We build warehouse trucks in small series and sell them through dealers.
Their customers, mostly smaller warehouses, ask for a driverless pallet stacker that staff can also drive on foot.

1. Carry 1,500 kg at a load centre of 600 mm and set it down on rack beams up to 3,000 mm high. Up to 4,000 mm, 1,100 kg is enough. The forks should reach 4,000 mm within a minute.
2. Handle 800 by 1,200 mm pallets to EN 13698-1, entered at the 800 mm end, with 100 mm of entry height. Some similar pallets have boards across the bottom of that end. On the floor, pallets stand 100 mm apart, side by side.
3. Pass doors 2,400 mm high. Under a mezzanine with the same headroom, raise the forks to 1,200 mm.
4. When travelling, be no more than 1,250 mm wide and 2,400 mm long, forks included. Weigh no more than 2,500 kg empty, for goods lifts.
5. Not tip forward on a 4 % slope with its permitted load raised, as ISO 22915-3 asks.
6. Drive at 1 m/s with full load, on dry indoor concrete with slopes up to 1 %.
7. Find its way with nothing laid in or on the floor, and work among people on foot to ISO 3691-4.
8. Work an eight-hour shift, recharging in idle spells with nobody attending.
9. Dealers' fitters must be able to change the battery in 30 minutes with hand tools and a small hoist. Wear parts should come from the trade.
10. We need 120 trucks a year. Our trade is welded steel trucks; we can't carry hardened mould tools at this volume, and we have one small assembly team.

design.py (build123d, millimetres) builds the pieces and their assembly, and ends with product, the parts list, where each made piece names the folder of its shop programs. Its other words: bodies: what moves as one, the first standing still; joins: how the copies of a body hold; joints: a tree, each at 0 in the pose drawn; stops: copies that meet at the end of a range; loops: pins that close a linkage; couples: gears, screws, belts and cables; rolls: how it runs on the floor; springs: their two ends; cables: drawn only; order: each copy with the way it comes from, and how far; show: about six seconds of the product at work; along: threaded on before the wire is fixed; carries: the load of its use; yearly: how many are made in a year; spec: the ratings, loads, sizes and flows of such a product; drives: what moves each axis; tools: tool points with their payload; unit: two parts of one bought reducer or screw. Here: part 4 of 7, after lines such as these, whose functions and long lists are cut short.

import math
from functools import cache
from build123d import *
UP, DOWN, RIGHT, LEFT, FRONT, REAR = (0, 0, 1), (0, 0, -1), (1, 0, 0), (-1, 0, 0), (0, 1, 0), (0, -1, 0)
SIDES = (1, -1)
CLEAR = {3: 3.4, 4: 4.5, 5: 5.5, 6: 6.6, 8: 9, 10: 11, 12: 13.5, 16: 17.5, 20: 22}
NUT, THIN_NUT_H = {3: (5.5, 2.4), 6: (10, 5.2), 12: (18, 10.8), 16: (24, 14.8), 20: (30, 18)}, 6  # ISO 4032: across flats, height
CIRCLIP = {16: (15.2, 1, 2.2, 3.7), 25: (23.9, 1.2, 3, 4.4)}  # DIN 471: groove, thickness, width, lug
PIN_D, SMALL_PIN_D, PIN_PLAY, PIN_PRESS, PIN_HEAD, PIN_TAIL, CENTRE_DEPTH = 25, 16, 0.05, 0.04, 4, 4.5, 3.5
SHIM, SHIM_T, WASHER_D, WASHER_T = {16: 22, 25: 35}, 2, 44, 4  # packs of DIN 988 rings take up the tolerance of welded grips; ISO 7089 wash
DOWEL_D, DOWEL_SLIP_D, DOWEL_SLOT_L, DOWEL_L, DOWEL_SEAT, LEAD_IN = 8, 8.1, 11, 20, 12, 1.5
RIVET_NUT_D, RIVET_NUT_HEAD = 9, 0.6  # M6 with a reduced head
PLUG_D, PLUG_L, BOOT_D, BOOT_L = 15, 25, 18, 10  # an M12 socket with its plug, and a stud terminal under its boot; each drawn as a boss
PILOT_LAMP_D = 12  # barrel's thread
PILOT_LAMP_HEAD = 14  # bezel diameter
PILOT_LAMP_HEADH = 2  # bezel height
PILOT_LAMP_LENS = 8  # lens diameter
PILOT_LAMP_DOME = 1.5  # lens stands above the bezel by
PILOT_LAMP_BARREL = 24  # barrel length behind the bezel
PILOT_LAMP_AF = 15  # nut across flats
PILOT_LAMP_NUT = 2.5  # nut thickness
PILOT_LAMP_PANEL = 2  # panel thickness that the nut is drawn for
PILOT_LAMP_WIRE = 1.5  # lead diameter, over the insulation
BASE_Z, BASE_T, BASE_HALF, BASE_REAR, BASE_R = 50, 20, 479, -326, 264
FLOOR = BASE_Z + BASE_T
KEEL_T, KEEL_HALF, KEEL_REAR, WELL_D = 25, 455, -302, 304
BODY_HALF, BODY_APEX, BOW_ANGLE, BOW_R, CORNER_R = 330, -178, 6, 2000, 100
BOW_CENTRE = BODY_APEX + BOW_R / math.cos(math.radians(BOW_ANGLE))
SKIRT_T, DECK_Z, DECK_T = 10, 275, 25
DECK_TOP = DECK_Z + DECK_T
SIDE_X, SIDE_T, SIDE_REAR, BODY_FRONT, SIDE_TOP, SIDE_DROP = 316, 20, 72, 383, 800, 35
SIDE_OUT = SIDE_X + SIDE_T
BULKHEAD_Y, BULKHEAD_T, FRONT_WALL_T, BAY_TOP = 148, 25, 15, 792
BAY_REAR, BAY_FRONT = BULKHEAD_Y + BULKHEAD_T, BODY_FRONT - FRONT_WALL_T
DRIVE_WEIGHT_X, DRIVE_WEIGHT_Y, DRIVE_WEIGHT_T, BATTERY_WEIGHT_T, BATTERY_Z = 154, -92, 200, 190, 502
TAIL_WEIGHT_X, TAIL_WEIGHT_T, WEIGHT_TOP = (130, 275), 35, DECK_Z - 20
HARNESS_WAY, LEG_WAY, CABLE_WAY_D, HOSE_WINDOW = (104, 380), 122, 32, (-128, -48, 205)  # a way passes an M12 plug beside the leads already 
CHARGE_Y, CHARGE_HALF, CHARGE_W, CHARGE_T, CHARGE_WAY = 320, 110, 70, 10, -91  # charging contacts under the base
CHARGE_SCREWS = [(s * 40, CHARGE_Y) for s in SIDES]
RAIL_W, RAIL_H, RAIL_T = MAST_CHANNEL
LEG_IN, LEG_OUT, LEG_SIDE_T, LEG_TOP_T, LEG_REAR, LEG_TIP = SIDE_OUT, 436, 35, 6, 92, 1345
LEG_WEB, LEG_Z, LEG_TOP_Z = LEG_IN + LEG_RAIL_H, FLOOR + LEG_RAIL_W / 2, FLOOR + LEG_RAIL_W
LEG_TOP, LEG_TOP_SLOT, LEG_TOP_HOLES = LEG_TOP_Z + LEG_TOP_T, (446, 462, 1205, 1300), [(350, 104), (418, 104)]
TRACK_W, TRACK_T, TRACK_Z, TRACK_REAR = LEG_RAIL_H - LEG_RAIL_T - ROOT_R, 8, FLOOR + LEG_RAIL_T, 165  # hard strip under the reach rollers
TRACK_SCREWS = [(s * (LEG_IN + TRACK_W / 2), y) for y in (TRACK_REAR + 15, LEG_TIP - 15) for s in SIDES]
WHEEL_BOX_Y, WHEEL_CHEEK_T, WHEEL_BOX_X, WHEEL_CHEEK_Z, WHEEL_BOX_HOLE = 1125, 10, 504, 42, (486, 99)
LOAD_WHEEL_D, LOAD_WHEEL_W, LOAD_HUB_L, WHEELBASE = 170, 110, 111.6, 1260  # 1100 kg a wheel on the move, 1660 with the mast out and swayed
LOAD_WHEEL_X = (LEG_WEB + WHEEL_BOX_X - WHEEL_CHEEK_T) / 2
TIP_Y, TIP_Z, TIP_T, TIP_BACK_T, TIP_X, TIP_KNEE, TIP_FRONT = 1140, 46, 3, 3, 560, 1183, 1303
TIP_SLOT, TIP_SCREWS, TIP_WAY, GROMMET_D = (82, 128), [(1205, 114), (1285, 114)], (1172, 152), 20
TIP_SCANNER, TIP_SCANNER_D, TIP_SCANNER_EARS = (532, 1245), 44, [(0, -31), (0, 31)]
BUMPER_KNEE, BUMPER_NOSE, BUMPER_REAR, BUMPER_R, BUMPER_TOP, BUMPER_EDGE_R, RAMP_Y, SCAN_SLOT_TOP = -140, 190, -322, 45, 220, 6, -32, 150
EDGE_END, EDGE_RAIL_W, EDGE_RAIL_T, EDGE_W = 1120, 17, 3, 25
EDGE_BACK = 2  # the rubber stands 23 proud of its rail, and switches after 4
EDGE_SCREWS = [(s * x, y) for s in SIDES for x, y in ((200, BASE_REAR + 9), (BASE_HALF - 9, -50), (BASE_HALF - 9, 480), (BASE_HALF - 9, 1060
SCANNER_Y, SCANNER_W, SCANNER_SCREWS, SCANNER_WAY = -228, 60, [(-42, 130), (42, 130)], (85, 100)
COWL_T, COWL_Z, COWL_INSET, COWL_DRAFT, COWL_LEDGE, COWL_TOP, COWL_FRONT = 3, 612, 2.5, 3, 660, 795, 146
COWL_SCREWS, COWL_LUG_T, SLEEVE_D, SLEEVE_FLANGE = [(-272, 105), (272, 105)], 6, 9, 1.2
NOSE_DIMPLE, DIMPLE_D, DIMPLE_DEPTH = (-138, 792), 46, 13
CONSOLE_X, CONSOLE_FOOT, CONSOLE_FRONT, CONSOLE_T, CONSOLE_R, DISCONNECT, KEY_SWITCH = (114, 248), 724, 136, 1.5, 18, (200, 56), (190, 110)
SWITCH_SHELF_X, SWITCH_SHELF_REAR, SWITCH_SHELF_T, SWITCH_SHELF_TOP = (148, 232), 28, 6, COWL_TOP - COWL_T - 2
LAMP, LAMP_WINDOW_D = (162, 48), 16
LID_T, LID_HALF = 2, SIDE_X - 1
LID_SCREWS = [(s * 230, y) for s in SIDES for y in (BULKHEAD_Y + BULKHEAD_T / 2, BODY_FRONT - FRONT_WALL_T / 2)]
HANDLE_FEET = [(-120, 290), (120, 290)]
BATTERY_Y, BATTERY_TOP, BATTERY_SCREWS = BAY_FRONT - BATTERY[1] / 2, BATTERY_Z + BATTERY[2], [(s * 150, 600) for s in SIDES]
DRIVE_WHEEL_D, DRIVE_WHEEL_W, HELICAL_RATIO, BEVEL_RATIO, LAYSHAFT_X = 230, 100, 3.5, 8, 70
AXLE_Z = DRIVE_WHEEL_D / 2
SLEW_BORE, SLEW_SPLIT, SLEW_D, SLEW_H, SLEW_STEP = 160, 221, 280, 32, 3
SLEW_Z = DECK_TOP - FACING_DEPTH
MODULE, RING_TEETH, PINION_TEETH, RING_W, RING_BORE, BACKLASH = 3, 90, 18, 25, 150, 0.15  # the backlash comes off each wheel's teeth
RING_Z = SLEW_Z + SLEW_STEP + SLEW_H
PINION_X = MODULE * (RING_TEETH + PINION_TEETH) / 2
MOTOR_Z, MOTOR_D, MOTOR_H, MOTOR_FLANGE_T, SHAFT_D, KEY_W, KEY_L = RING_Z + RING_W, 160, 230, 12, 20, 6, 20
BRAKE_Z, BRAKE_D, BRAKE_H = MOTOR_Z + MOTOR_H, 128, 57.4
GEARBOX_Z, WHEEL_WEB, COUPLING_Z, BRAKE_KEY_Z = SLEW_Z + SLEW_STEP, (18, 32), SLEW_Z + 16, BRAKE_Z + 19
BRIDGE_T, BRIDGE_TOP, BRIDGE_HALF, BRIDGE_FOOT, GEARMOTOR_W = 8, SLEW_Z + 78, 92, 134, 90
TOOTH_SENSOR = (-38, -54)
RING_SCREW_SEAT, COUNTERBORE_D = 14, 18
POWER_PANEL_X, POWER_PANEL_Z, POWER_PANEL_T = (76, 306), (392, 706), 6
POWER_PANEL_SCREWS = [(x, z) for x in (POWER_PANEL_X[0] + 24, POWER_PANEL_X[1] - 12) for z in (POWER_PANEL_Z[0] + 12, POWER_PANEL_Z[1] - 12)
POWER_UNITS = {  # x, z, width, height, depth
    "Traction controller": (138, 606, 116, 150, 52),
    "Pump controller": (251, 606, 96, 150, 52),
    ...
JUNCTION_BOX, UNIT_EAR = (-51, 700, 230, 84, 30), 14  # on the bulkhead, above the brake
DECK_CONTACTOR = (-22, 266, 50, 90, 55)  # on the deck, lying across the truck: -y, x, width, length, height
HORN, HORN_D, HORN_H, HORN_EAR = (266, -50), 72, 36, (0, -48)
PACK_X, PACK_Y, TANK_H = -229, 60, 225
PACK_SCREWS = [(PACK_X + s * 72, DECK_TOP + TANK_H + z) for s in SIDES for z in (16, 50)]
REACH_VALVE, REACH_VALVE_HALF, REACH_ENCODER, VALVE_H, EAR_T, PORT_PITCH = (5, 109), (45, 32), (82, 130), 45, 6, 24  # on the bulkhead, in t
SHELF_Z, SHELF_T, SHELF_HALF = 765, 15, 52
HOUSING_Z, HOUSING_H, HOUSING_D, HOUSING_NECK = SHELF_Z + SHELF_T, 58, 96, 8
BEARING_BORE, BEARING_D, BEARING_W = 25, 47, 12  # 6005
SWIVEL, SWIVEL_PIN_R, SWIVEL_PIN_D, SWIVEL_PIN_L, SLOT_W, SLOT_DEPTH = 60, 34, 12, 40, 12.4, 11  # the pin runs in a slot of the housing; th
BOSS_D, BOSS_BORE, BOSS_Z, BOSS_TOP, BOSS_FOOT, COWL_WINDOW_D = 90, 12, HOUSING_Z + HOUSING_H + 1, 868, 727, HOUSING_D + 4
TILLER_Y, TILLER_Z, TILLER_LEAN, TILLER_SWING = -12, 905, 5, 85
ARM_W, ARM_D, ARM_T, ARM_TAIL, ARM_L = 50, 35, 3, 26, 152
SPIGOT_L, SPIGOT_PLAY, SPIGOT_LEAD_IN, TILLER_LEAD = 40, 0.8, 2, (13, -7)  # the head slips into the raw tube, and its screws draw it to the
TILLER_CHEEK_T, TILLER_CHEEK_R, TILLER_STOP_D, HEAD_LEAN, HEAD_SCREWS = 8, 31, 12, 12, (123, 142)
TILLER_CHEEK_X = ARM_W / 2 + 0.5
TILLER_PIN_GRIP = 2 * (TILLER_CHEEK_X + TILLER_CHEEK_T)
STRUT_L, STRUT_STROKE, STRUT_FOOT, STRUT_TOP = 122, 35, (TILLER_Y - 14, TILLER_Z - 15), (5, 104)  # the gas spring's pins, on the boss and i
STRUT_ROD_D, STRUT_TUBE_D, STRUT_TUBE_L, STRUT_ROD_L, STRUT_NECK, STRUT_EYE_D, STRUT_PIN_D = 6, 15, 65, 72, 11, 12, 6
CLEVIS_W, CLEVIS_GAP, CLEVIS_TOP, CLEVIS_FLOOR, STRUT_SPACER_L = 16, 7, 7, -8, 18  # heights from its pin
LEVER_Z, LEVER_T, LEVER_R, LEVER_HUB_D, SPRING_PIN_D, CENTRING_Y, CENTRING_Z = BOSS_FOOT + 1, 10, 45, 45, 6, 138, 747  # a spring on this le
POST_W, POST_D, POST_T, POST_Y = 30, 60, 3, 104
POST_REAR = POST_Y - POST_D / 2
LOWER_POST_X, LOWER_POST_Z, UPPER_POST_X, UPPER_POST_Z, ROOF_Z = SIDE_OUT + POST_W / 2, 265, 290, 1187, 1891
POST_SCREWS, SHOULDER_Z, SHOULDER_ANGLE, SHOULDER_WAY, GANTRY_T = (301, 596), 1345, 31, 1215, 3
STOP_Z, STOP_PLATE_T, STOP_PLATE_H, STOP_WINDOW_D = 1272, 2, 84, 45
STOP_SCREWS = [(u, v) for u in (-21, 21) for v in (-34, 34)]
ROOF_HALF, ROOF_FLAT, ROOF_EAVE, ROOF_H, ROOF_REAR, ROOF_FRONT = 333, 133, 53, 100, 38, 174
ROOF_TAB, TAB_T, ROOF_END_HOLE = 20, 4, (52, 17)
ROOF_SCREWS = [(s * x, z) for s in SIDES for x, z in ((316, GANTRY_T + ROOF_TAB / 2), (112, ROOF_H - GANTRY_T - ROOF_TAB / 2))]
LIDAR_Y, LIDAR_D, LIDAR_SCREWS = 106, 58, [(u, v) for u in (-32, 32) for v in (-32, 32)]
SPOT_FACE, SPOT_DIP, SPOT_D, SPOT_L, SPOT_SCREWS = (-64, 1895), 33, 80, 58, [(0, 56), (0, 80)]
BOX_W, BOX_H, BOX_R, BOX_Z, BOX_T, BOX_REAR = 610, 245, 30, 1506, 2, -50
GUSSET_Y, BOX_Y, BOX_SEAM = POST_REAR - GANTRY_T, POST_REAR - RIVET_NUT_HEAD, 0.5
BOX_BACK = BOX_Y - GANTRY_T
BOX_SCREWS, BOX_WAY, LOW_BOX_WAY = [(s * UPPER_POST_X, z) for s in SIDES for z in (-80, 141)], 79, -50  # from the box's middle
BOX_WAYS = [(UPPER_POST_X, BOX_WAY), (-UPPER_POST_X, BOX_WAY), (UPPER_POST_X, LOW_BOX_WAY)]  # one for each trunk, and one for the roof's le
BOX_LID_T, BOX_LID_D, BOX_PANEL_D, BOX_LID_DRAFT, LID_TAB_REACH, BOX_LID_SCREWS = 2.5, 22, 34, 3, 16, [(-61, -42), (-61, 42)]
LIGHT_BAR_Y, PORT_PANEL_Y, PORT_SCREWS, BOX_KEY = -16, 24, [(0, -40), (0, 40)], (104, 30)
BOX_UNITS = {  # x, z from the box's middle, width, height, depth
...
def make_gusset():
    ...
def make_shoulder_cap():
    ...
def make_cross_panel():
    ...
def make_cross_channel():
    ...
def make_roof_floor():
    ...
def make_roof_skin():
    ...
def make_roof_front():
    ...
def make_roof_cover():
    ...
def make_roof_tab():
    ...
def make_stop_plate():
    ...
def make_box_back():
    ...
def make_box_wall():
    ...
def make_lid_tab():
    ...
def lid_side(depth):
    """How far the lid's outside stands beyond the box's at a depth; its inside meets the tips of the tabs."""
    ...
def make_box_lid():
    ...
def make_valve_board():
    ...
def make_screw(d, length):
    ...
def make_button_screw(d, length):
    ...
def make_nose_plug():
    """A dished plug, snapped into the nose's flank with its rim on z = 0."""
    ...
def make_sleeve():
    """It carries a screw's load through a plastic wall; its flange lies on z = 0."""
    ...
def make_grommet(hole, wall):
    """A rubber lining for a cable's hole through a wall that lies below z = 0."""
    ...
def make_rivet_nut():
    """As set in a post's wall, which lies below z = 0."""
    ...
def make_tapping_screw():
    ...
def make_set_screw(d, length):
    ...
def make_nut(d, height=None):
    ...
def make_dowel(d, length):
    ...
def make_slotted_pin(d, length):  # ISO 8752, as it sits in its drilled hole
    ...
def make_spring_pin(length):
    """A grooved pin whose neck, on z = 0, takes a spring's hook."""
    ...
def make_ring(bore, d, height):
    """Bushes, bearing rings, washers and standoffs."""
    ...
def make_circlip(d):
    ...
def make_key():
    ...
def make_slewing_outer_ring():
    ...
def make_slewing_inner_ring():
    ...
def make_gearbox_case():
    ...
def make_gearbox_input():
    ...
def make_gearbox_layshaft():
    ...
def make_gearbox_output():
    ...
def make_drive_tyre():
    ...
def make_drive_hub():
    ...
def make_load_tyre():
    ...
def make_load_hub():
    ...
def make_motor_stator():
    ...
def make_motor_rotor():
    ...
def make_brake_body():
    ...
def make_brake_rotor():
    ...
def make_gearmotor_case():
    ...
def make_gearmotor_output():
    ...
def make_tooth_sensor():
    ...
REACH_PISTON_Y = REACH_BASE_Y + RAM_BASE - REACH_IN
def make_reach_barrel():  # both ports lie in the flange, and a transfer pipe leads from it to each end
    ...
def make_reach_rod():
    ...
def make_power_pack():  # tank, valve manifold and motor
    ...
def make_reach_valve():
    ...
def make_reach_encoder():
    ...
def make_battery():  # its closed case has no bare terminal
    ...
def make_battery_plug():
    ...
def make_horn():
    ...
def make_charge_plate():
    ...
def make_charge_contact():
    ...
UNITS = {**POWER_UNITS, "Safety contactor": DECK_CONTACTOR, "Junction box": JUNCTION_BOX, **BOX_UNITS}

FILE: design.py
def terminal(name, label):
    """Where a socket or stud stands on its unit, its diameter and its length."""
    (_, _, width, height, depth), (u, v) = UNITS[name], SOCKETS[name][label]
    way = (u, 0, 0) if abs(u) == width / 2 else (0, v, 0) if abs(v) == height / 2 - UNIT_EAR else UP
    return Plane((u, v, depth if way == UP else depth / 2), z_dir=way), *((BOOT_D, BOOT_L) if label[0].isupper() else (PLUG_D, PLUG_L))


@cache
def make_panel_unit(name):
    (_, _, width, height, depth), screw = UNITS[name], 3 if name in BOX_UNITS else 5
    with BuildPart() as unit:
        extrude(rectangle(-width / 2, width / 2, -height / 2, height / 2, 4), screw)
        extrude(rectangle(-width / 2, width / 2, UNIT_EAR - height / 2, height / 2 - UNIT_EAR, 2), depth)
        holes(CLEAR[screw], ears((0, 0, width, height, depth)))
        for label in SOCKETS[name]:
            plane, d, length = terminal(name, label)
            rod(d, -2, length, plane=plane)
    return unit.part


@cache
def make_button_collar():
    with BuildPart() as collar:
        turned((0, -13), (11, -13), (11, 0), (14.75, 0), (14.75, 11, 1.2), (9, 11), (9, 5), (0, 5))
    return collar.part


@cache
def make_mushroom(d):
    with BuildPart() as head:
        turned((0, 5), (9, 5), (9, 17), (d / 2, 19), (d / 2, 33, 8), (0, 35))
    return head.part


@cache
def make_switch_key():
    with BuildPart() as key:
        rod(18, 5, 12)
        extrude(Plane.YZ * outline(*mirrored((4, 12), (4, 21), (12, 24, 5), (12, 42, 7))), 1, both=True)
        holes(9, [(0, 34)], Plane.YZ)
    return key.part


@cache
def make_pilot_lamp_bezel():
    with BuildPart() as bezel:
        Cylinder(PILOT_LAMP_HEAD / 2, PILOT_LAMP_HEADH, align=(Align.CENTER, Align.CENTER, Align.MIN))
        chamfer(bezel.edges().group_by(Axis.Z)[-1], 0.35 * PILOT_LAMP_HEADH)
        Cylinder(PILOT_LAMP_D / 2, PILOT_LAMP_BARREL, align=(Align.CENTER, Align.CENTER, Align.MAX))
        chamfer(bezel.edges().group_by(Axis.Z)[0], 0.4)
        with Locations((0, 0, PILOT_LAMP_HEADH)):
            Cylinder(PILOT_LAMP_LENS / 2, PILOT_LAMP_HEADH + 2, align=(Align.CENTER, Align.CENTER, Align.MAX), mode=Mode.SUBTRACT)
    return bezel.part


@cache
def make_pilot_lamp_lens():
    with BuildPart() as lens:
        with Locations((0, 0, -2)):
            Cylinder(PILOT_LAMP_LENS / 2 - 0.03, PILOT_LAMP_HEADH + PILOT_LAMP_DOME + 2, align=(Align.CENTER, Align.CENTER, Align.MIN))
        fillet(lens.edges().group_by(Axis.Z)[-1], 0.95 * PILOT_LAMP_DOME)
    return lens.part


@cache
def make_pilot_lamp_nut():
    with BuildPart() as nut:
        with BuildSketch(Plane.XY.offset(-PILOT_LAMP_PANEL - PILOT_LAMP_NUT)):
            RegularPolygon(PILOT_LAMP_AF / 2, 6, major_radius=False)
            Circle(PILOT_LAMP_D / 2 + 0.03, mode=Mode.SUBTRACT)
        extrude(amount=PILOT_LAMP_NUT)
    return nut.part


@cache
def make_pilot_lamp_leads():
    with BuildPart() as leads:
        with Locations((-PILOT_LAMP_D / 5, 0, -PILOT_LAMP_BARREL), (PILOT_LAMP_D / 5, 0, -PILOT_LAMP_BARREL)):
            Cylinder(PILOT_LAMP_WIRE / 2, 15, align=(Align.CENTER, Align.CENTER, Align.MAX))
    return leads.part


@cache
def make_contact_block(width=20, length=38, depth=47):
    with BuildPart() as contacts:
        extrude(Plane.XY.offset(-19) * rectangle(-14.75, 14.75, -14.75, 14.75, 2), 6)
        block(-width / 2, width / 2, -length / 2, length / 2, -depth, -19)
    return contacts.part


@cache
def make_stop_station():
    with BuildPart() as station:
        extrude(rectangle(-10, 10, -39, 39, 4), 3)
        extrude(rectangle(-22, 22, -25, 25, 5), 40)
        holes(18, z0=34)
        holes(CLEAR[5], MAST_STOP_EARS)
    return station.part


@cache
def make_lidar_base():
    with BuildPart() as base:
        extrude(rectangle(-38, 38, -38, 38, 6), -45)
        holes(4, LIDAR_SCREWS, z0=-10)
    return base.part


@cache
def make_lidar_head():
    r = LIDAR_D / 2
    with BuildPart() as head:
        turned((0, 0), (r, 0), (r, 10), (r - 2, 10), (r - 2, 32), (r + 2, 33), (r + 2, 41, 2), (0, 41))
    return head.part


SPOT_PLACE = Pos(0, *SPOT_FACE) * Rot(90 + SPOT_DIP, 0, 0)
SPOT_LENSES, SPOT_PILOT = [(-18, -6), (18, -6)], (0, 22)


@cache
def make_spot_lamp():
    foot = SPOT_PLACE.inverse() * Pos(0, 0, ROOF_Z)
    with BuildPart() as lamp:
        turned((0, 0), (SPOT_D / 2, 0, 4), (SPOT_D / 2, -SPOT_L, 8), (0, -SPOT_L))
        holes(24, SPOT_LENSES, z0=-4)
        holes(14, [SPOT_PILOT], z0=-4)
        extrude(foot * Plane.YZ.location * outline((-22, 8), (-12, -12, 6), (22, -12), (40, -4), (92, -4), (92, 0), (30, 0), (4, 14)), 12, both=True)  # its bracket
        rod(22, -15, 15, [(12, -18)], Plane(foot * Plane.YZ.location))  # and the swivel's clamp bolt
        rod(8, -18, 30, [(12, -22)], Plane(foot * Plane.YZ.location))
        holes(CLEAR[6], SPOT_SCREWS, Plane(foot))
    return lamp.part


@cache
def make_spot_lens(r):
    with BuildPart() as lens:
        turned((0, -4), (r, -4), (r, 0), (0.6 * r, r / 4, 0.7 * r), (0, r / 4))
    return lens.part


@cache
def make_rear_scanner():
    half, back = SCANNER_W / 2, BOW_CENTRE - BOW_R - SCANNER_Y
    with BuildPart() as scanner:
        extrude(Plane.XY.offset(114) * rectangle(-half, half, -half, back, 5), 32)
        block(-52, 52, back - EAR_T, back, 118, 142)
        turned((0, 88), (20, 88), (24, 100), (24, 114), (0, 114))
        holes(CLEAR[6], SCANNER_SCREWS, Plane.XZ)
    return scanner.part


@cache
def make_scanner_ring():
    with BuildPart() as ring:
        turned((24, 114), (27, 114), (27, 101), (24, 101))
    return ring.part


@cache
def make_tip_scanner():
    with BuildPart() as scanner:
        extrude(rectangle(-24, 24, -38, 38, 10), -EAR_T)
        turned((0, 0), (TIP_SCANNER_D / 2, 0), (TIP_SCANNER_D / 2, 36), (19, 38), (19, 64), (0, 64))
        holes(CLEAR[3], TIP_SCANNER_EARS)
    return scanner.part


@cache
def make_scanner_cap():
    with BuildPart() as cap:
        turned((0, 64), (21, 64), (21, 80, 3), (0, 80))
    return cap.part


@cache
def make_edge_rail():
    with BuildPart() as rail:
        back = shifted(base_line(EDGE_END), -EDGE_BACK)
        extrude(band(back, EDGE_BACK + EDGE_RAIL_W), EDGE_RAIL_T)
        extrude(band(back, EDGE_BACK - 0.5), EDGE_RAIL_T + BASE_T)
        holes(CLEAR[5], EDGE_SCREWS)
    return rail.part


@cache
def make_edge_rubber():  # the hollow profile is drawn solid
    with BuildPart() as rubber:
        extrude(band(shifted(base_line(EDGE_END), -EDGE_W), EDGE_W - EDGE_BACK), BASE_T - 1)
        fillet(rubber.edges().group_by(Axis.Z)[-1], 7)
    return rubber.part


@cache
def make_light_bar():
    with BuildPart() as bar:
        extrude(rectangle(-9, 9, -58, 58, 9), 4)
        rod(7.9, -8, 0)
    return bar.part


@cache
def make_port_panel():
    with BuildPart() as panel:
        extrude(rectangle(-18, 18, -48, 48, 2), 2)
        extrude(rectangle(-13.5, 13.5, -31.5, 31.5, 3), -20)
        for v in (-20, 0, 20):  # two network sockets and a service socket
            block(-7, 7, v - 6, v + 6, -12, 2, Mode.SUBTRACT)
        holes(CLEAR[3], PORT_SCREWS)
    return panel.part


@cache
def make_radio():
    x, z = RADIO_AT
    upright, top = Plane((0, 0, 16), RIGHT, FRONT), AERIAL_TOP - BOX_Z - z
    with BuildPart() as radio:
        extrude(rectangle(RADIO_EARS[0][0] - 7, RADIO_EARS[1][0] + 7, -12, 12, 4), GANTRY_T)
        extrude(rectangle(-72, 72, -45, 45, 6), 32)
        rod(10, 40, top, [(x + 24 - k * AERIAL_PITCH, 0) for k in range(4)], upright)
        rod(5, 40, top - 89, [(x - 86, 0)], upright)
        holes(CLEAR[3], RADIO_EARS)
    return radio.part


@cache
def make_pallet_camera():
    with BuildPart() as camera:
        extrude(rectangle(-61, 61, -8, 8, 4), GANTRY_T)
        extrude(Plane.XZ * rectangle(-46, 46, 0, 30, 5), 15, both=True)
        holes(14, [(s * 26, 15) for s in SIDES], Plane.XZ, z0=13)
        holes(CLEAR[5], CAMERA_EARS)
    return camera.part


@cache
def make_pallet_switch():
    with BuildPart() as switch:
        extrude(rectangle(-12, 12, -25, 25, 3), 17)
        holes(12, z0=15)
        holes(CLEAR[3], PALLET_SWITCH_SCREWS)
    return switch.part


@cache
def make_sensor_hub():
    with BuildPart() as hub:
        extrude(rectangle(-63, 63, -8, 8, 4), GANTRY_T)
        extrude(rectangle(-48, 48, -16, 16, 3), HUB_H)
        rod(10, HUB_H, HUB_H + HUB_PLUG, [(k * HUB_PITCH, s * HUB_ROW) for k in range(-2, 3) for s in SIDES])
        holes(CLEAR[5], HUB_SCREWS)
    return hub.part


@cache
def make_lid_handle():
    half = (HANDLE_FEET[1][0] - HANDLE_FEET[0][0]) / 2
    with BuildPart() as handle:
        extrude(Plane.XZ * outline(*mirrored((half + 22, 0), (half + 10, 14, 6))), 12, both=True)
        extrude(Plane.XZ * rectangle(12 - half, half - 12, -8, 7, 5), 13, both=True, mode=Mode.SUBTRACT)
        holes(6, [(s * half, 0) for s in SIDES], z1=11)
    return handle.part


# ---------------------------------------------------------------- bought tiller parts

HEAD_PLACE = Pos(0, 0, ARM_L) * Rot(HEAD_LEAN, 0, 0)
POD_HALF = 33
THROTTLES = outward(POD_HALF, 0, 200)
TILLER_KEYS = [at(s * x, 31, 92, FRONT) for s in SIDES for x in (56, 92)]  # lift, reach, tilt and horn


@cache
def make_tiller_head():
    face = Plane.XZ.offset(19) * outline(*mirrored((ARM_W / 2, -40, 12), (ARM_W / 2, 6, 20), (140, 66, 30), (171, 178, 34), (POD_HALF - 12, 210, 40)))
    with BuildPart() as grip:
        extrude(face, -50)
        for s in SIDES:
            window = outline(*((s * x, z, r) for x, z, r in ((42, 128, 16), (130, 118, 18), (143, 158, 14), (42, 180, 12))))
            extrude(Plane.XZ * window, 40, both=True, mode=Mode.SUBTRACT)
        fillet(grip.faces().filter_by(Axis.Y).edges(), 9)
        extrude(Plane.YZ * outline((-18, 110), (36, 110, 10), (40, 232, 22), (-24, 232), (-24, 186, 20)), POD_HALF, both=True)
        holes(9, [(s * 102, 90) for s in SIDES], Plane.XZ, z0=12)  # screw wells
        for s, place in zip(SIDES, THROTTLES):
            add(place * make_throttle(s), mode=Mode.SUBTRACT)
    with BuildPart() as head:
        add(HEAD_PLACE * grip.part)
        block(-ARM_W, ARM_W, -ARM_W, ARM_W, 0, ARM_L, Mode.SUBTRACT)
        half, front = ARM_W / 2 - ARM_T - SPIGOT_PLAY / 2, ARM_D / 2 - ARM_T
        extrude(Plane.XY.offset(ARM_L) * rectangle(-half, half, SPIGOT_PLAY - front, front, 3), -SPIGOT_L)
        chamfer(head.edges().group_by(Axis.Z)[0], SPIGOT_LEAD_IN)
        holes(6, [(0, z) for z in HEAD_SCREWS], Plane.XZ, z1=0)
        holes(7, [TILLER_LEAD], z1=ARM_L - 5)
    return head.part


@cache
def make_belly_button():
    with BuildPart() as button:
        extrude(Plane.YZ * outline((-24, 202), (-24, 232), (16, 232), (12, 242, 6), (-36, 243, 14), (-40, 206, 8)), POD_HALF - 1, both=True)
    return button.part


@cache
def make_tiller_key():
    with BuildPart() as key:
        extrude(Plane.YZ * outline(*mirrored((15, 0), (15, 6, 2), (0, 3))), 12, both=True)
    return key.part


@cache
def make_throttle(side):
    with BuildPart() as wing:
        extrude(outline(*((side * u, v, r) for u, v, r in ((-20, -32, 10), (4, -36, 10), (36, -6, 20), (16, 32, 12), (-28, 28, 14)))), 20)
        fillet(wing.edges().group_by(Axis.Z)[-1], 6)
    return wing.part


@cache
def make_tiller_encoder():
    with BuildPart() as encoder:
        extrude(rectangle(-46, 46, -7, 7, 4), 4)
        rod(62, 0, 16)
        holes(39)
        holes(CLEAR[4], TILLER_ENCODER_EARS)
    return encoder.part


def strut_eye():
    """A gas spring's flat eye about the x axis, its neck pointing up."""
    r = STRUT_EYE_D / 2
    extrude(Plane.YZ * outline(*mirrored((r, -r, r), (r, 2), (r - 2, STRUT_NECK))), CLEVIS_GAP / 2 - 0.3, both=True)
    holes(STRUT_PIN_D + 0.1, plane=Plane.YZ)


@cache
def make_gas_spring_tube():  # it lifts the tiller with 4.5 N m upright and 7.5 lowered, against 0.7 and 4.2 of its weight
    with BuildPart() as tube:
        rod(STRUT_TUBE_D, STRUT_NECK, STRUT_NECK + STRUT_TUBE_L)
        fillet(tube.edges().group_by(Axis.Z)[-1], 1.5)
        holes(STRUT_ROD_D + 0.1, z0=STRUT_NECK + 3)
        strut_eye()
    return tube.part


@cache
def make_gas_spring_rod():
    with BuildPart() as ram:
        rod(STRUT_ROD_D, STRUT_NECK, STRUT_ROD_L)
        strut_eye()
    return ram.part


# ---------------------------------------------------------------- assembly

BOX, BOX_INSIDE, PANEL = at(0, BOX_Y, BOX_Z, REAR), at(0, BOX_BACK, BOX_Z, REAR), at(0, BULKHEAD_Y, 0, REAR)
POWER = PANEL * Pos(0, 0, POWER_PANEL_T)
DRIVE_AXLE, PINION = at(0, 0, AXLE_Z, RIGHT), Pos(PINION_X, 0, RING_Z - 1) * Rot(0, 0, 180 / PINION_TEETH)
BRIDGE, PACK, LIDAR = Pos(PINION_X, 0, BRIDGE_TOP), Pos(PACK_X, PACK_Y, DECK_TOP), Pos(0, LIDAR_Y, ROOF_Z + ROOF_H - GANTRY_T)
SIDE_TURNS = (Rot(0, 0, 0), Rot(0, 0, 180))
STOP_PLATES = outward(LOWER_POST_X + POST_W / 2, POST_Y, STOP_Z)
STOP_BUTTONS = [place * Pos(0, 0, STOP_PLATE_T) for place in STOP_PLATES]
DISCONNECT_SWITCH, UNDER_BOX = Pos(*DISCONNECT, SWITCH_SHELF_TOP), at(*BOX_KEY, BOX_Z - BOX_H / 2, DOWN)
KEY_SWITCHES = [Pos(*KEY_SWITCH, SWITCH_SHELF_TOP), UNDER_BOX]
PORT_PANEL, MAST_STATION = at(BOX_W / 2, PORT_PANEL_Y, BOX_Z, RIGHT), at(MAST_X - RAIL_PANEL_DEPTH, *MAST_STOP, RIGHT)
LOAD_WHEELS = outward(LOAD_WHEEL_X, WHEELBASE, LOAD_WHEEL_D / 2)
TIP_SCANNERS = [Pos(s * TIP_SCANNER[0], TIP_SCANNER[1], TIP_Z) for s in SIDES]
ROLLER_STAGES = {  # what carries the rollers: the face they stand on, and their places
    "reach": (REACH_BEAM_X + REACH_BEAM_T, [(y, REACH_Z) for y in REACH_ROLLERS]),
    "middle": (MIDDLE_X, [(MAST_Y, z) for z in STAGE_ROLLERS]),
    "inner": (INNER_X, [(MAST_Y, z) for z in STAGE_ROLLERS]),
    "carriage": (BRACKET_X + BRACKET_T, [(MAST_Y, z) for z in CARRIAGE_ROLLERS]),
}
ROLLERS = [place for x, spots in ROLLER_STAGES.values() for y, z in spots for place in outward(x, y, z)]
CHAIN_PULLEYS = outward(CHAIN_X, PULLEY_Y, PULLEY_Z) + outward(FREE_CHAIN_X, FREE_Y, HEAD_PIN_Z)
MAST_SHEAVE, HEAD_SHEAVE = at(HOSE_X, PULLEY_Y, PULLEY_Z, RIGHT), at(0, FREE_Y, HEAD_HOSE_Z, RIGHT)
HOSE_CLAMPS = [(CLAMP_X, STRAP_CLAMP_Y, STRAP_CLAMP_Z), (CLAMP_X, MAST_REAR - CLAMP_T, CLAMP_Z), (FRONT_CLAMP_X, FRONT_CLAMP_Y, CLAMP_Z)]  # on the outer mast, and each side of the lines' turn on the inner
ANCHOR_SEATS = [  # x, y, the plate's top and its thickness
    (CHAIN_X, PULLEY_Y - CHAIN_R, TOP_TIE_Z + TIE_T, TIE_T),
    (CHAIN_X, PULLEY_Y + CHAIN_R, FREE_FOOT_Z, TIE_T),
    (FREE_CHAIN_X, FREE_Y - CHAIN_R, COLLAR_Z + COLLAR_T, COLLAR_T),
    (FREE_CHAIN_X, FREE_Y + CHAIN_R, CHAIN_LUG_Z + CHAIN_LUG_T, CHAIN_LUG_T),
]
STOP_BLOCKS = [Pos(s * x, y, STOP_BLOCK_Z) * Rot(0, 0, s * turn) for x, y, turn in ((INNER_X - RAIL_T, MAST_Y, 90), (MIDDLE_X - RAIL_H / 2, MAST_FRONT, 0)) for s in SIDES]
LOAD_AXLES = outward(WHEEL_BOX_X, WHEELBASE, LOAD_WHEEL_D / 2)
LONG_PIN, LEFT_PIN = outward(PULLEY_CHEEK_X + PULLEY_CHEEK_T, PULLEY_Y, PULLEY_Z)
HEAD_PIN, SHORT_PINS = at(HEAD_PIN_GRIP / 2, FREE_Y, HEAD_PIN_Z, RIGHT), [LEFT_PIN, HEAD_SHEAVE * Pos(0, 0, SHORT_PIN_GRIP / 2)]
PIVOT_X = BRACKET_X + BRACKET_T / 2
PIVOT_PINS, LUG_FACES = outward(PIVOT_X + PIVOT_GRIP / 2, *TILT_PIVOT), (PIVOT_X + PIVOT_GRIP / 2 - UPRIGHT_T, PIVOT_X - PIVOT_GRIP / 2)
TILT_PINS, TILT_RAMS = outward(TILT_RAM_X + TILT_PIN_GRIP / 2, *TILT_PIN), [at(s * TILT_RAM_X, CROSS_Y, TILT_PIN[1], FRONT) for s in SIDES]
TILLER_PIN = at(TILLER_PIN_GRIP / 2, TILLER_Y, TILLER_Z, RIGHT)
LARGE_PINS = [place * Pos(0, 0, -grip - SHIM_T) for pins, grip in ((PIVOT_PINS, PIVOT_GRIP), ([LONG_PIN], LONG_PIN_GRIP), (SHORT_PINS, SHORT_PIN_GRIP)) for place in pins]  # where their shims end
SMALL_PINS = [place * Pos(0, 0, -grip - SHIM_T) for pins, grip in (([TILLER_PIN], TILLER_PIN_GRIP), (TILT_PINS, TILT_PIN_GRIP)) for place in pins]
PALLET_SWITCHES = [at(s * SWITCH_HOUSING_X, BAR_Y + GANTRY_T, PALLET_SWITCH_Z, FRONT) for s in SIDES] + [at(x, BAR_FRONT, z, FRONT) for x, z in HEEL_SWITCHES]
SHIM_PACKS = LARGE_PINS + outward(BRACKET_X + BRACKET_T + PIVOT_GAP - SHIM_T, *TILT_PIVOT) + [place * Pos(0, 0, z) for z in (LOAD_HUB_L / 2, -LOAD_HUB_L / 2 - SHIM_T) for place in LOAD_WHEELS]
HUB = Pos(0, BAR_Y + BAR_T / 2, WINDOW_Z[0])
VALVE_SEAT, ENCODER_SEAT = (at(x, BAY_REAR, z, FRONT) for x, z in (REACH_VALVE, REACH_ENCODER))
TILLER_HEAD = ARM_PLACE * HEAD_PLACE
COUPLINGS = [Pos(LOOP_X, y, z - COUPLING_H / 2) for y, z in ((LOOP_FIXED_Y, LOOP_LOW), (LOOP_MOVING_Y, LOOP_HIGH))]
UPRIGHT_X = (TILT_RAM_X - TILT_PIN_GRIP / 2, TILT_RAM_X + TILT_PIN_GRIP / 2 - UPRIGHT_T)


def mirror_pair(y, t):
    """A right and a left place for a plate that stands across the truck between y and y + t."""
    return [at(0, y + t, 0, REAR), at(0, y, 0, FRONT)]


def spread(place, points, z=0):
    return [place * Pos(u, v, z) for u, v in points]


def under(points, z):
    """Places for screws that go in from below."""
    return [at(x, y, z, DOWN) for x, y in points]


def clipped(ends, d):
    return [place * Pos(0, 0, -0.25 - CIRCLIP[d][1]) for place in ends]


def unit_at(place, unit):
    return place * Pos(*unit[:2])


if __name__ == "__main__":
    FLAT = Pos(0, 0, 0)
    assembly = Compound(children=[
        Pos(0, 0, BASE_Z) * make_base_plate(),  # Base plate-1
        Pos(0, 0, BASE_Z - KEEL_T) * make_keel_plate(),  # Keel plate-1
        at(SIDE_X, 0, 0, RIGHT) * make_right_side_plate(),  # Right side plate-1
        at(-SIDE_OUT, 0, 0, RIGHT) * make_left_side_plate(),  # Left side plate-1

        at(0, BAY_REAR, 0, REAR) * make_bulkhead(),  # Bulkhead-1
        at(0, BODY_FRONT, 0, REAR) * make_front_wall(),  # Front wall-1
        Pos(0, 0, FLOOR) * make_skirt(),  # Skirt-1
        *[place * make_drive_weight() for place in mirror_pair(DRIVE_WEIGHT_Y, DRIVE_WEIGHT_T)],  # Drive weight
        *[place * make_tail_weight() for place in mirror_pair(DRIVE_WEIGHT_Y - TAIL_WEIGHT_T - 1, TAIL_WEIGHT_T)],  # Tail weight
        at(0, (BAY_REAR + BAY_FRONT + BATTERY_WEIGHT_T) / 2, 0, REAR) * make_battery_weight(),  # Battery weight-1
        Pos(0, 0, DECK_Z) * make_drive_deck(),  # Drive deck-1
        *[place * make_flank_strip() for place in flanks(SIDE_X, SKIRT_T, 0, DECK_TOP)],  # Flank strip
        *[place * make_cowl_lug() for place in flipped(COWL_TOP - COWL_T - COWL_LUG_T, COWL_LUG_T)],  # Cowl lug
        Pos(0, 0, SHELF_Z) * make_tiller_shelf(),  # Tiller shelf-1
        Pos(0, 0, SWITCH_SHELF_TOP - SWITCH_SHELF_T) * make_switch_shelf(),  # Switch shelf-1
        at(LEG_WEB, LEG_TIP, LEG_Z, REAR) * make_right_leg_channel(),  # Right leg channel-1
        at(-LEG_WEB, LEG_TIP, LEG_Z, REAR) * SIDE_TURNS[1] * make_left_leg_channel(),  # Left leg channel-1
        *[Pos(x, 0, TRACK_Z) * make_reach_track() for x, _ in TRACK_SCREWS[:2]],  # Reach track
        *[place * make_screw(6, 40) for place in under(TRACK_SCREWS, BASE_Z)],  # Track screw
        *[place * make_leg_side() for place in flanks(LEG_OUT - LEG_SIDE_T, LEG_SIDE_T, LEG_REAR, FLOOR)],  # Leg side
        *[place * make_leg_top() for place in flipped(LEG_TOP_Z, LEG_TOP_T)],  # Leg top
        *[place * make_wheel_box_plate() for place in mirror_pair(WHEEL_BOX_Y, TIP_Y - WHEEL_BOX_Y)],  # Wheel box plate
        *[place * make_outer_wheel_cheek() for place in flanks(WHEEL_BOX_X - WHEEL_CHEEK_T, WHEEL_CHEEK_T)],  # Outer wheel cheek
        *[place * make_load_axle() for place in LOAD_AXLES],  # Load axle
        *[place * Pos(0, 0, -LOAD_HUB_L / 2) * make_ring(PIN_D, 40, LOAD_HUB_L) for place in LOAD_WHEELS],  # Load wheel bearing
        *[place * make_load_hub() for place in LOAD_WHEELS],  # Load wheel hub
        *[place * make_load_tyre() for place in LOAD_WHEELS],  # Load wheel tyre
        Pos(0, 0, TIP_Z + TIP_T) * make_right_tip_wall(),  # Right tip wall-1
        Pos(0, 0, TIP_Z + TIP_T) * make_left_tip_wall(),  # Left tip wall-1
        *[place * make_tip_top() for place in flipped(LEG_TOP - TIP_T, TIP_T)],  # Tip top
        *[place * make_tip_floor() for place in flipped(TIP_Z, TIP_T)],  # Tip floor
        *[place * make_tip_back() for place in flanks(WHEEL_BOX_X, TIP_BACK_T)],  # Tip back
        *[place * make_screw(8, 12) for y, z in TIP_SCREWS for place in outward(WHEEL_BOX_X + TIP_BACK_T, y, z)],  # Tip screw
        *[place * make_grommet(GROMMET_D, TIP_BACK_T + WHEEL_CHEEK_T) for place in outward(WHEEL_BOX_X + TIP_BACK_T, *TIP_WAY)],  # Tip grommet
        *[place * make_tip_scanner() for place in TIP_SCANNERS],  # Tip scanner
        *[place * make_scanner_cap() for place in TIP_SCANNERS],  # Tip scanner cap
        *[spot * Rot(180, 0, 0) * make_screw(3, 10) for place in TIP_SCANNERS for spot in spread(place, TIP_SCANNER_EARS, -EAR_T)],  # Tip scanner screw
        Pos(0, 0, SCAN_SLOT_TOP) * make_bumper(),  # Bumper-1
        *[place * make_bumper_block() for place in flipped(FLOOR, SCAN_SLOT_TOP - FLOOR)],  # Bumper block
        *[place * make_bumper_ramp() for place in flanks(LEG_IN, LEG_OUT - LEG_IN)],  # Bumper ramp
        Pos(0, SCANNER_Y, 0) * make_rear_scanner(),  # Rear scanner-1
        Pos(0, SCANNER_Y, 0) * make_scanner_ring(),  # Rear scanner ring-1
        *[at(x, BOW_CENTRE - BOW_R - EAR_T, z, REAR) * make_screw(6, 16) for x, z in SCANNER_SCREWS],  # Scanner screw
        SCANNER_GLAND * make_grommet(GROMMET_D, SKIRT_T),  # Skirt grommet-1
        Pos(0, 0, BASE_Z - EDGE_RAIL_T) * make_edge_rail(),  # Contact edge rail-1
        Pos(0, 0, BASE_Z) * make_edge_rubber(),  # Contact edge rubber-1
        *[place * make_button_screw(5, 12) for place in under(EDGE_SCREWS, BASE_Z - EDGE_RAIL_T)],  # Edge screw
        FLAT * make_shell(),  # Shell-1
        *[place * make_shell_lug() for place in SHELL_LUGS],  # Shell lug
        *[place * make_screw(6, 16) for place in spread(FLAT, SHELL_SCREWS, DECK_TOP + GANTRY_T)],  # Shell screw
        FLAT * make_cowl(),  # Cowl-1
        *[place * make_sleeve() for place in spread(FLAT, COWL_SCREWS, COWL_TOP)],  # Cowl sleeve
        *[place * make_button_screw(6, 12) for place in spread(FLAT, COWL_SCREWS, COWL_TOP + SLEEVE_FLANGE)],  # Cowl screw
        NOSE_FRAME * make_nose(),  # Nose-1
        *[seat * Rot(90, 0, 0) * make_nose_block() for seat in NOSE_SEATS],  # Nose block
        *[seat * Pos(0, 0, -COWL_T - 0.33) * Rot(180, 0, 0) * make_tapping_screw() for seat in NOSE_SEATS],  # Nose screw
        *[NOSE_FRAME * flank * place * make_nose_plug() for flank, place in zip(NOSE_FLANKS, outward(0, *NOSE_DIMPLE))],  # Nose plug
        FLAT * make_console(),  # Console-1
        FLAT * make_battery_lid(),  # Battery lid-1
        *[place * make_button_screw(6, 12) for place in spread(FLAT, LID_SCREWS, BAY_TOP + LID_T)],  # Lid screw
        Pos(0, HANDLE_FEET[0][1], BAY_TOP + LID_T) * make_lid_handle(),  # Lid handle-1
        *[place * make_screw(6, 12) for place in under(HANDLE_FEET, BAY_TOP)],  # Handle screw
        Pos(0, BATTERY_Y, BATTERY_Z) * make_battery(),  # Battery-1
        Pos(0, 0, BATTERY_TOP) * make_battery_plug(),  # Battery plug-1
        *[at(x, BODY_FRONT, z, FRONT) * make_button_screw(10, 30) for x, z in BATTERY_SCREWS],  # Battery screw
        at(0, CHARGE_Y, BASE_Z, DOWN) * make_charge_plate(),  # Charge plate-1
        *[at(s * (CHARGE_HALF - 30), CHARGE_Y, BASE_Z - CHARGE_T, DOWN) * make_charge_contact() for s in SIDES],  # Charge contact
        *[place * make_screw(6, 25) for place in under(CHARGE_SCREWS, BASE_Z - CHARGE_T)],  # Charge screw
        # drive unit and steering
        *[place * make_screw(12, 20) for place in under(STEER_STOPS, DECK_Z)],  # Steering stop screw
        Pos(0, 0, SLEW_Z) * make_slewing_outer_ring(),  # Slewing outer ring-1
        Pos(0, 0, SLEW_Z) * make_slewing_inner_ring(),  # Slewing inner ring-1
        *[place * make_screw(10, 45) for place in spread(FLAT, SLEW_SCREWS, SLEW_Z + SLEW_H - 10)],  # Slewing screw
        *[place * make_dowel(DOWEL_D, DOWEL_L) for place in spread(FLAT, DECK_DOWELS, SLEW_Z - DOWEL_SEAT)],  # Deck dowel
        FLAT * make_gearbox_case(),  # Gearbox case-1
        FLAT * make_gearbox_input(),  # Gearbox input-1
        Pos(LAYSHAFT_X, 0, 0) * make_gearbox_layshaft(),  # Gearbox layshaft-1
        DRIVE_AXLE * make_gearbox_output(),  # Gearbox output-1
        DRIVE_AXLE * make_drive_hub(),  # Drive wheel hub-1
        DRIVE_AXLE * make_drive_tyre(),  # Drive wheel tyre-1
        *[place * Rot(180, 0, 0) * make_screw(12, 30) for place in spread(DRIVE_AXLE, WHEEL_SCREWS, WHEEL_WEB[0])],  # Wheel screw
        Pos(0, 0, RING_Z) * make_steering_ring(),  # Steering ring-1
        Pos(*RING_DOWEL[0], RING_Z + RING_W / 2 - 20) * make_slotted_pin(DOWEL_D, 40),  # Ring dowel-1
        *[place * make_screw(10, 70) for place in spread(FLAT, RING_SCREWS, RING_Z + RING_SCREW_SEAT)],  # Ring screw
        Pos(0, 0, MOTOR_Z) * make_motor_stator(),  # Traction stator-1
        Pos(0, 0, MOTOR_Z) * make_motor_rotor(),  # Traction rotor-1
        *[place * make_screw(10, 90) for place in spread(FLAT, DRIVE_SCREWS, MOTOR_Z + MOTOR_FLANGE_T)],  # Drive screw
        *[place * make_key() for place in (Pos(0, 0, COUPLING_Z), Pos(0, 0, BRAKE_KEY_Z), PINION * Pos(0, 0, RING_W / 2 + 1))],  # Key
        Pos(0, 0, BRAKE_Z) * make_brake_body(),  # Brake body-1
        Pos(0, 0, BRAKE_Z) * make_brake_rotor(),  # Brake rotor-1
        *[place * make_screw(6, 70) for place in spread(FLAT, BRAKE_SCREWS, BRAKE_Z + BRAKE_H)],  # Brake screw
        Pos(PINION_X, 0, SLEW_Z) * make_steering_bridge(),  # Steering bridge-1
        *[place * make_screw(8, 25) for place in spread(Pos(PINION_X, 0), BRIDGE_SCREWS, SLEW_Z + BRIDGE_T)],  # Bridge screw
        BRIDGE * make_gearmotor_case(),  # Steering gearmotor case-1
        PINION * make_gearmotor_output(),  # Steering gearmotor output-1
        *[place * make_screw(8, 20) for place in spread(BRIDGE, GEARMOTOR_SCREWS, 10)],  # Gearmotor screw
        PINION * make_steering_pinion(),  # Steering pinion-1
        PINION * Pos(0, 0, -2) * make_ring(6.6, 26, 2),  # Pinion washer-1
        at(PINION_X, 0, RING_Z - 3, DOWN) * make_screw(6, 16),  # Pinion screw, thread lock-1
        BRIDGE * Pos(*TOOTH_SENSOR) * make_tooth_sensor(),  # Tooth sensor-1
        # power panel and power pack
        PANEL * make_power_panel(),  # Power panel-1
        *[place * make_screw(8, 25) for place in spread(POWER, POWER_PANEL_SCREWS)],  # Panel screw
        unit_at(POWER, POWER_UNITS["Traction controller"]) * make_panel_unit("Traction controller"),  # Traction controller-1
        unit_at(POWER, POWER_UNITS["Pump controller"]) * make_panel_unit("Pump controller"),  # Pump controller-1
        unit_at(POWER, POWER_UNITS["Steering controller"]) * make_panel_unit("Steering controller"),  # Steering controller-1
        unit_at(PANEL, JUNCTION_BOX) * make_panel_unit("Junction box"),  # Junction box-1
        *[place * make_screw(5, 12) for place in spread(PANEL, ears(JUNCTION_BOX), 5)],  # Junction screw
        Pos(*HORN, DECK_TOP) * make_horn(),  # Horn-1
        Pos(*HORN, DECK_TOP) * Pos(*HORN_EAR, GANTRY_T) * make_screw(6, 16),  # Horn screw-1
        unit_at(POWER, POWER_UNITS["Main contactor"]) * make_panel_unit("Main contactor"),  # Main contactor-1
        unit_at(DECK_SEAT, DECK_CONTACTOR) * make_panel_unit("Safety contactor"),  # Safety contactor-1
        *[place * make_screw(5, 16) for place in spread(FLAT, DECK_CONTACTOR_SCREWS, DECK_TOP + 5)],  # Contactor screw
        unit_at(POWER, POWER_UNITS["Main fuse"]) * make_panel_unit("Main fuse"),  # Main fuse-1
        *[place * make_screw(5, 10) for unit in POWER_UNITS.values() for place in spread(POWER, ears(unit), 5)],  # Power unit screw
        PACK * make_power_pack(),  # Power pack-1
        *[place * make_screw(8, 25) for place in spread(PANEL, PACK_SCREWS, 10)],  # Pack screw
        VALVE_SEAT * make_reach_valve(),  # Reach valve-1
        *[place * make_screw(6, 55) for place in spread(VALVE_SEAT, VALVE_SCREWS, VALVE_H)],  # Valve screw
        ENCODER_SEAT * make_reach_encoder(),  # Reach encoder-1
        *[place * make_screw(6, 16) for place in spread(ENCODER_SEAT, REACH_ENCODER_EARS, EAR_T)],  # Reach encoder screw
        # switches
        DISCONNECT_SWITCH * make_button_collar(),  # Disconnect collar-1
        DISCONNECT_SWITCH * make_mushroom(48),  # Disconnect head-1
        DISCONNECT_SWITCH * Pos(0, 0, -SWITCH_SHELF_T - 6) * make_ring(22, 29, 6),  # Disconnect nut-1
        DISCONNECT_SWITCH * make_contact_block(44, 50, 75),  # Disconnect contacts-1
        Pos(*LAMP, SWITCH_SHELF_TOP) * make_pilot_lamp_bezel(),  # Battery lamp-1
        Pos(*LAMP, SWITCH_SHELF_TOP) * make_pilot_lamp_lens(),  # Battery lamp lens-1
        Pos(*LAMP, SWITCH_SHELF_TOP) * make_pilot_lamp_leads(),  # Battery lamp leads-1
        Pos(*LAMP, SWITCH_SHELF_TOP - SWITCH_SHELF_T + PILOT_LAMP_PANEL) * make_pilot_lamp_nut(),  # Battery lamp nut-1
        *[place * make_button_collar() for place in KEY_SWITCHES],  # Key switch collar
        *[place * make_switch_key() for place in KEY_SWITCHES],  # Key switch lock
        *[place * Pos(0, 0, -t - 6) * make_ring(22, 29, 6) for place, t in zip(KEY_SWITCHES, (SWITCH_SHELF_T, BOX_T))],  # Key switch nut
        *[place * make_contact_block(10) for place in KEY_SWITCHES],  # Key switch contacts
        *[place * make_button_collar() for place in STOP_BUTTONS],  # Stop button collar
        *[place * make_mushroom(30) for place in STOP_BUTTONS],  # Stop button head
        *[place * Pos(0, 0, -6) * make_ring(22, 29, 6) for place in STOP_PLATES],  # Stop button nut
        *[place * make_contact_block() for place in STOP_BUTTONS],  # Stop button contacts
        # tiller
        Pos(0, 0, HOUSING_Z) * make_tiller_housing(),  # Tiller housing-1
        *[place * make_screw(6, 25) for place in under(HOUSING_SCREWS, SHELF_Z)],  # Housing screw
        *[Pos(0, 0, HOUSING_Z + z) * make_ring(BEARING_BORE, 32, BEARING_W) for z in (0, HOUSING_H - BEARING_W)],  # Tiller bearing inner ring
        *[Pos(0, 0, HOUSING_Z + z) * make_ring(32.1, BEARING_D, BEARING_W) for z in (0, HOUSING_H - BEARING_W)],  # Tiller bearing outer ring
        Pos(0, SWIVEL_PIN_R, BOSS_TOP - SWIVEL_PIN_L) * make_dowel(SWIVEL_PIN_D, SWIVEL_PIN_L),  # Swivel pin-1
        Pos(0, 0, BOSS_TOP) * make_tiller_boss(),  # Tiller boss-1
        Pos(0, 0, HOUSING_Z - 1.35) * make_circlip(PIN_D),  # Boss circlip-1
        at(0, 0, SHELF_Z, DOWN) * make_tiller_encoder(),  # Tiller encoder-1
        Pos(0, 0, SHELF_Z - 15) * make_ring(BEARING_BORE + 0.06, 38, 12),  # Tiller encoder ring-1
        *[place * make_screw(4, 12) for place in under(TILLER_ENCODER_EARS, SHELF_Z - 4)],  # Tiller encoder screw
        Pos(0, 0, LEVER_Z) * make_centring_lever(),  # Centring lever-1
        at(0, -BEARING_BORE / 2 - 10, LEVER_Z + LEVER_T / 2, REAR) * make_set_screw(6, 10),  # Lever set screw-1
        Pos(0, LEVER_R, CENTRING_Z) * make_spring_pin(25),  # Lever pin-1
        at(0, CENTRING_Y, CENTRING_Z, DOWN) * make_spring_pin(40),  # Shelf pin-1
        at(0, LEVER_R + SPRING_PIN_D / 2, CENTRING_Z, FRONT) * make_centring_spring(),  # Centring spring-1
        *[place * make_tiller_cheek() for place in flanks(TILLER_CHEEK_X, TILLER_CHEEK_T)],  # Tiller cheek
        at(-32.5, TILLER_STOP.Y, TILLER_STOP.Z, RIGHT) * make_dowel(TILLER_STOP_D, 65),  # Tiller stop pin-1
        TILLER_PIN * make_tiller_pin(),  # Tiller pin-1
        *[place * make_ring(SMALL_PIN_D, SHIM[SMALL_PIN_D], SHIM_T) for place in SMALL_PINS],  # Small shim pack
        *[place * make_circlip(SMALL_PIN_D) for place in clipped(SMALL_PINS, SMALL_PIN_D)],  # Small circlip
        Pos(STRUT_ENDS[0]) * make_strut_clevis(),  # Strut clevis-1
        at(-CLEVIS_W / 2, *STRUT_FOOT, RIGHT) * make_dowel(STRUT_PIN_D, CLEVIS_W),  # Strut foot pin-1
        Plane(STRUT_ENDS[0], RIGHT, STRUT_WAY).location * make_gas_spring_rod(),  # Gas spring rod-1
        Plane(STRUT_ENDS[1], RIGHT, -STRUT_WAY).location * make_gas_spring_tube(),  # Gas spring tube-1
        ARM_PLACE * at(-ARM_W / 2, *STRUT_TOP, RIGHT) * make_dowel(STRUT_PIN_D, ARM_W),  # Strut top pin-1
        *[ARM_PLACE * place * make_ring(STRUT_PIN_D + 0.2, 10, STRUT_SPACER_L) for place in outward(CLEVIS_GAP / 2, *STRUT_TOP)],  # Strut spacer
        ARM_PLACE * make_tiller_arm(),  # Tiller arm-1
        ARM_PLACE * make_tiller_head(),  # Tiller head-1
        TILLER_HEAD * make_belly_button(),  # Belly button-1
        *[TILLER_HEAD * place * make_tiller_key() for place in TILLER_KEYS],  # Tiller rocker
        TILLER_HEAD * THROTTLES[0] * make_throttle(1),  # Right throttle-1
        TILLER_HEAD * THROTTLES[1] * make_throttle(-1),  # Left throttle-1
        *[ARM_PLACE * at(0, ARM_D / 2, z, FRONT) * make_button_screw(6, 16) for z in HEAD_SCREWS],  # Tiller head screw
        # gantry and control box
        *[Pos(s * LOWER_POST_X, POST_Y, LOWER_POST_Z) * turn * make_lower_post() for s, turn in zip(SIDES, SIDE_TURNS)],  # Lower post
        *[place * make_screw(12, 20) for z in POST_SCREWS for place in outward(SIDE_OUT + POST_T, POST_Y, z)],  # Post screw
        *[Pos(s * UPPER_POST_X, POST_Y, UPPER_POST_Z) * make_upper_post() for s in SIDES],  # Upper post
        at(SIDE_OUT + POST_T, *HARNESS_WAY, RIGHT) * make_grommet(CABLE_WAY_D, SIDE_T + POST_T),  # Harness grommet-1
        *[at(x, POST_Y, SHOULDER_WAY, RIGHT) * make_grommet(CABLE_WAY_D, POST_T) for x in (SIDE_OUT + POST_T, UPPER_POST_X + POST_W / 2, POST_T - UPPER_POST_X - POST_W / 2)],  # Post grommet
        *[place * make_gusset() for y in (GUSSET_Y, POST_REAR + POST_D) for place in mirror_pair(y, GANTRY_T)],  # Gusset
        *[Pos(s * LOWER_POST_X, POST_Y, SHOULDER_Z) * turn * Rot(0, SHOULDER_ANGLE, 0) * make_shoulder_cap() for s, turn in zip(SIDES, SIDE_TURNS)],  # Shoulder cap
        at(0, POST_REAR, UPPER_POST_Z, REAR) * make_cross_panel(),  # Cross panel-1
        Pos(0, GUSSET_Y, UPPER_POST_Z + 4) * make_cross_channel(),  # Cross channel-1
        *[place * make_stop_plate() for place in STOP_PLATES],  # Stop plate
        *[spot * make_button_screw(3, 6) for place in STOP_BUTTONS for spot in spread(place, STOP_SCREWS)],  # Stop plate screw
        Pos(0, 0, ROOF_Z) * make_roof_floor(),  # Roof floor-1
        Pos(0, 0, ROOF_Z) * make_roof_skin(),  # Roof skin-1
        at(0, ROOF_FRONT, ROOF_Z, REAR) * make_roof_front(),  # Roof front-1
        at(0, ROOF_REAR + GANTRY_T, ROOF_Z, REAR) * make_roof_cover(),  # Roof cover-1
        *[place * make_roof_tab() for place in spread(at(0, ROOF_REAR + GANTRY_T + TAB_T, ROOF_Z, REAR), ROOF_SCREWS)],  # Roof tab
        *[place * make_button_screw(4, 8) for place in spread(at(0, ROOF_REAR, ROOF_Z, REAR), ROOF_SCREWS)],  # Roof screw
        LIDAR * make_lidar_base(),  # Lidar base-1
        LIDAR * make_lidar_head(),  # Lidar head-1
        *[place * make_button_screw(4, 10) for place in spread(LIDAR, LIDAR_SCREWS, GANTRY_T)],  # Lidar screw
        SPOT_PLACE * make_spot_lamp(),  # Spot lamp-1
        *[place * make_spot_lens(12) for place in spread(SPOT_PLACE, SPOT_LENSES)],  # Spot lens
        SPOT_PLACE * Pos(*SPOT_PILOT) * make_spot_lens(7),  # Small spot lens-1
        *[place * make_button_screw(6, 16) for place in under(SPOT_SCREWS, ROOF_Z - 4)],  # Spot screw
        *[place * make_nut(6) for place in spread(FLAT, SPOT_SCREWS, ROOF_Z + GANTRY_T)],  # Spot nut
        *[place * make_rivet_nut() for place in spread(BOX, BOX_SCREWS, -RIVET_NUT_HEAD)],  # Rivet nut
        BOX * make_box_back(),  # Box back-1
        BOX_INSIDE * make_box_wall(),  # Box wall-1
        *[place * make_grommet(20, GANTRY_T + RIVET_NUT_HEAD + POST_T) for place in spread(BOX_INSIDE, BOX_WAYS)],  # Box grommet
        BOX_INSIDE * Pos(*RADIO_WAY) * make_grommet(14, GANTRY_T),  # Radio grommet-1
        Pos(-UPPER_POST_X, POST_Y, ROOF_Z + GANTRY_T) * make_grommet(20, GANTRY_T),  # Roof grommet-1
        Pos(0, POST_Y, ROOF_Z + GANTRY_T) * make_grommet(10, GANTRY_T),  # Spot grommet-1

        *[place * make_lid_tab() for place in flanks(BOX_W / 2 - BOX_T - TAB_T, TAB_T, 0, BOX_Z)],  # Lid tab
        *[place * make_screw(6, 16) for place in spread(BOX_INSIDE, BOX_SCREWS)],  # Box screw
        at(0, BOX_REAR, BOX_Z, REAR) * make_box_lid(),  # Box lid-1
        *[place * make_button_screw(4, 8) for y, z in BOX_LID_SCREWS for place in outward(BOX_W / 2 + lid_side(BOX_REAR - y - 3.8) + 0.2, y, BOX_Z + z)],  # Box lid screw
        unit_at(BOX_INSIDE, BOX_UNITS["Navigation computer"]) * make_panel_unit("Navigation computer"),  # Navigation computer-1
        unit_at(BOX_INSIDE, BOX_UNITS["Safety controller"]) * make_panel_unit("Safety controller"),  # Safety controller-1
        unit_at(BOX_INSIDE, BOX_UNITS["Network switch"]) * make_panel_unit("Network switch"),  # Network switch-1
        unit_at(BOX_INSIDE, BOX_UNITS["DC converter"]) * make_panel_unit("DC converter"),  # DC converter-1
        unit_at(BOX_INSIDE, BOX_UNITS["Key relay"]) * make_panel_unit("Key relay"),  # Key relay-1
        *[place * make_screw(3, 6) for unit in BOX_UNITS.values() for place in spread(BOX_INSIDE, ears(unit), 3)],  # Box unit screw
        *[place * make_ring(3, 4.2, STANDOFF) for place in spread(BOX * Pos(*BOARD_AT), BOARD_HOLES)],  # Standoff
        BOX * Pos(*BOARD_AT, STANDOFF) * make_valve_board(),  # Valve board-1
        *[place * make_screw(3, 6) for place in spread(BOX * Pos(*BOARD_AT), BOARD_HOLES, STANDOFF + BOARD_T)],  # Board screw
        *[place * make_light_bar() for place in outward(BOX_W / 2, LIGHT_BAR_Y, BOX_Z)],  # Light bar
        PORT_PANEL * make_port_panel(),  # Port panel-1
        *[place * make_button_screw(3, 8) for place in spread(PORT_PANEL, PORT_SCREWS, 2)],  # Port screw
        *[place * make_nut(3) for place in spread(PORT_PANEL, PORT_SCREWS, -BOX_T - NUT[3][1])],  # Port nut
        at(RADIO_AT[0], BOX_Y, BOX_Z + RADIO_AT[1], FRONT) * make_radio(),  # Radio-1
        *[at(RADIO_AT[0] + u, BOX_Y + GANTRY_T, BOX_Z + RADIO_AT[1], FRONT) * make_screw(3, 6) for u, _ in RADIO_EARS],  # Radio screw
        # reach carriage and outer mast
        *[at(s * REACH_RAM_X, REACH_BASE_Y, REACH_RAM_Z, FRONT) * make_reach_barrel() for s in SIDES],  # Reach barrel
        *[at(s * REACH_RAM_X, REACH_PISTON_Y, REACH_RAM_Z, FRONT) * make_reach_rod() for s in SIDES],  # Reach rod
        *[at(s * REACH_RAM_X, ROD_PLATE_Y + ROD_PLATE_T, REACH_RAM_Z, FRONT) * make_nut(16) for s in SIDES],  # Reach rod nut
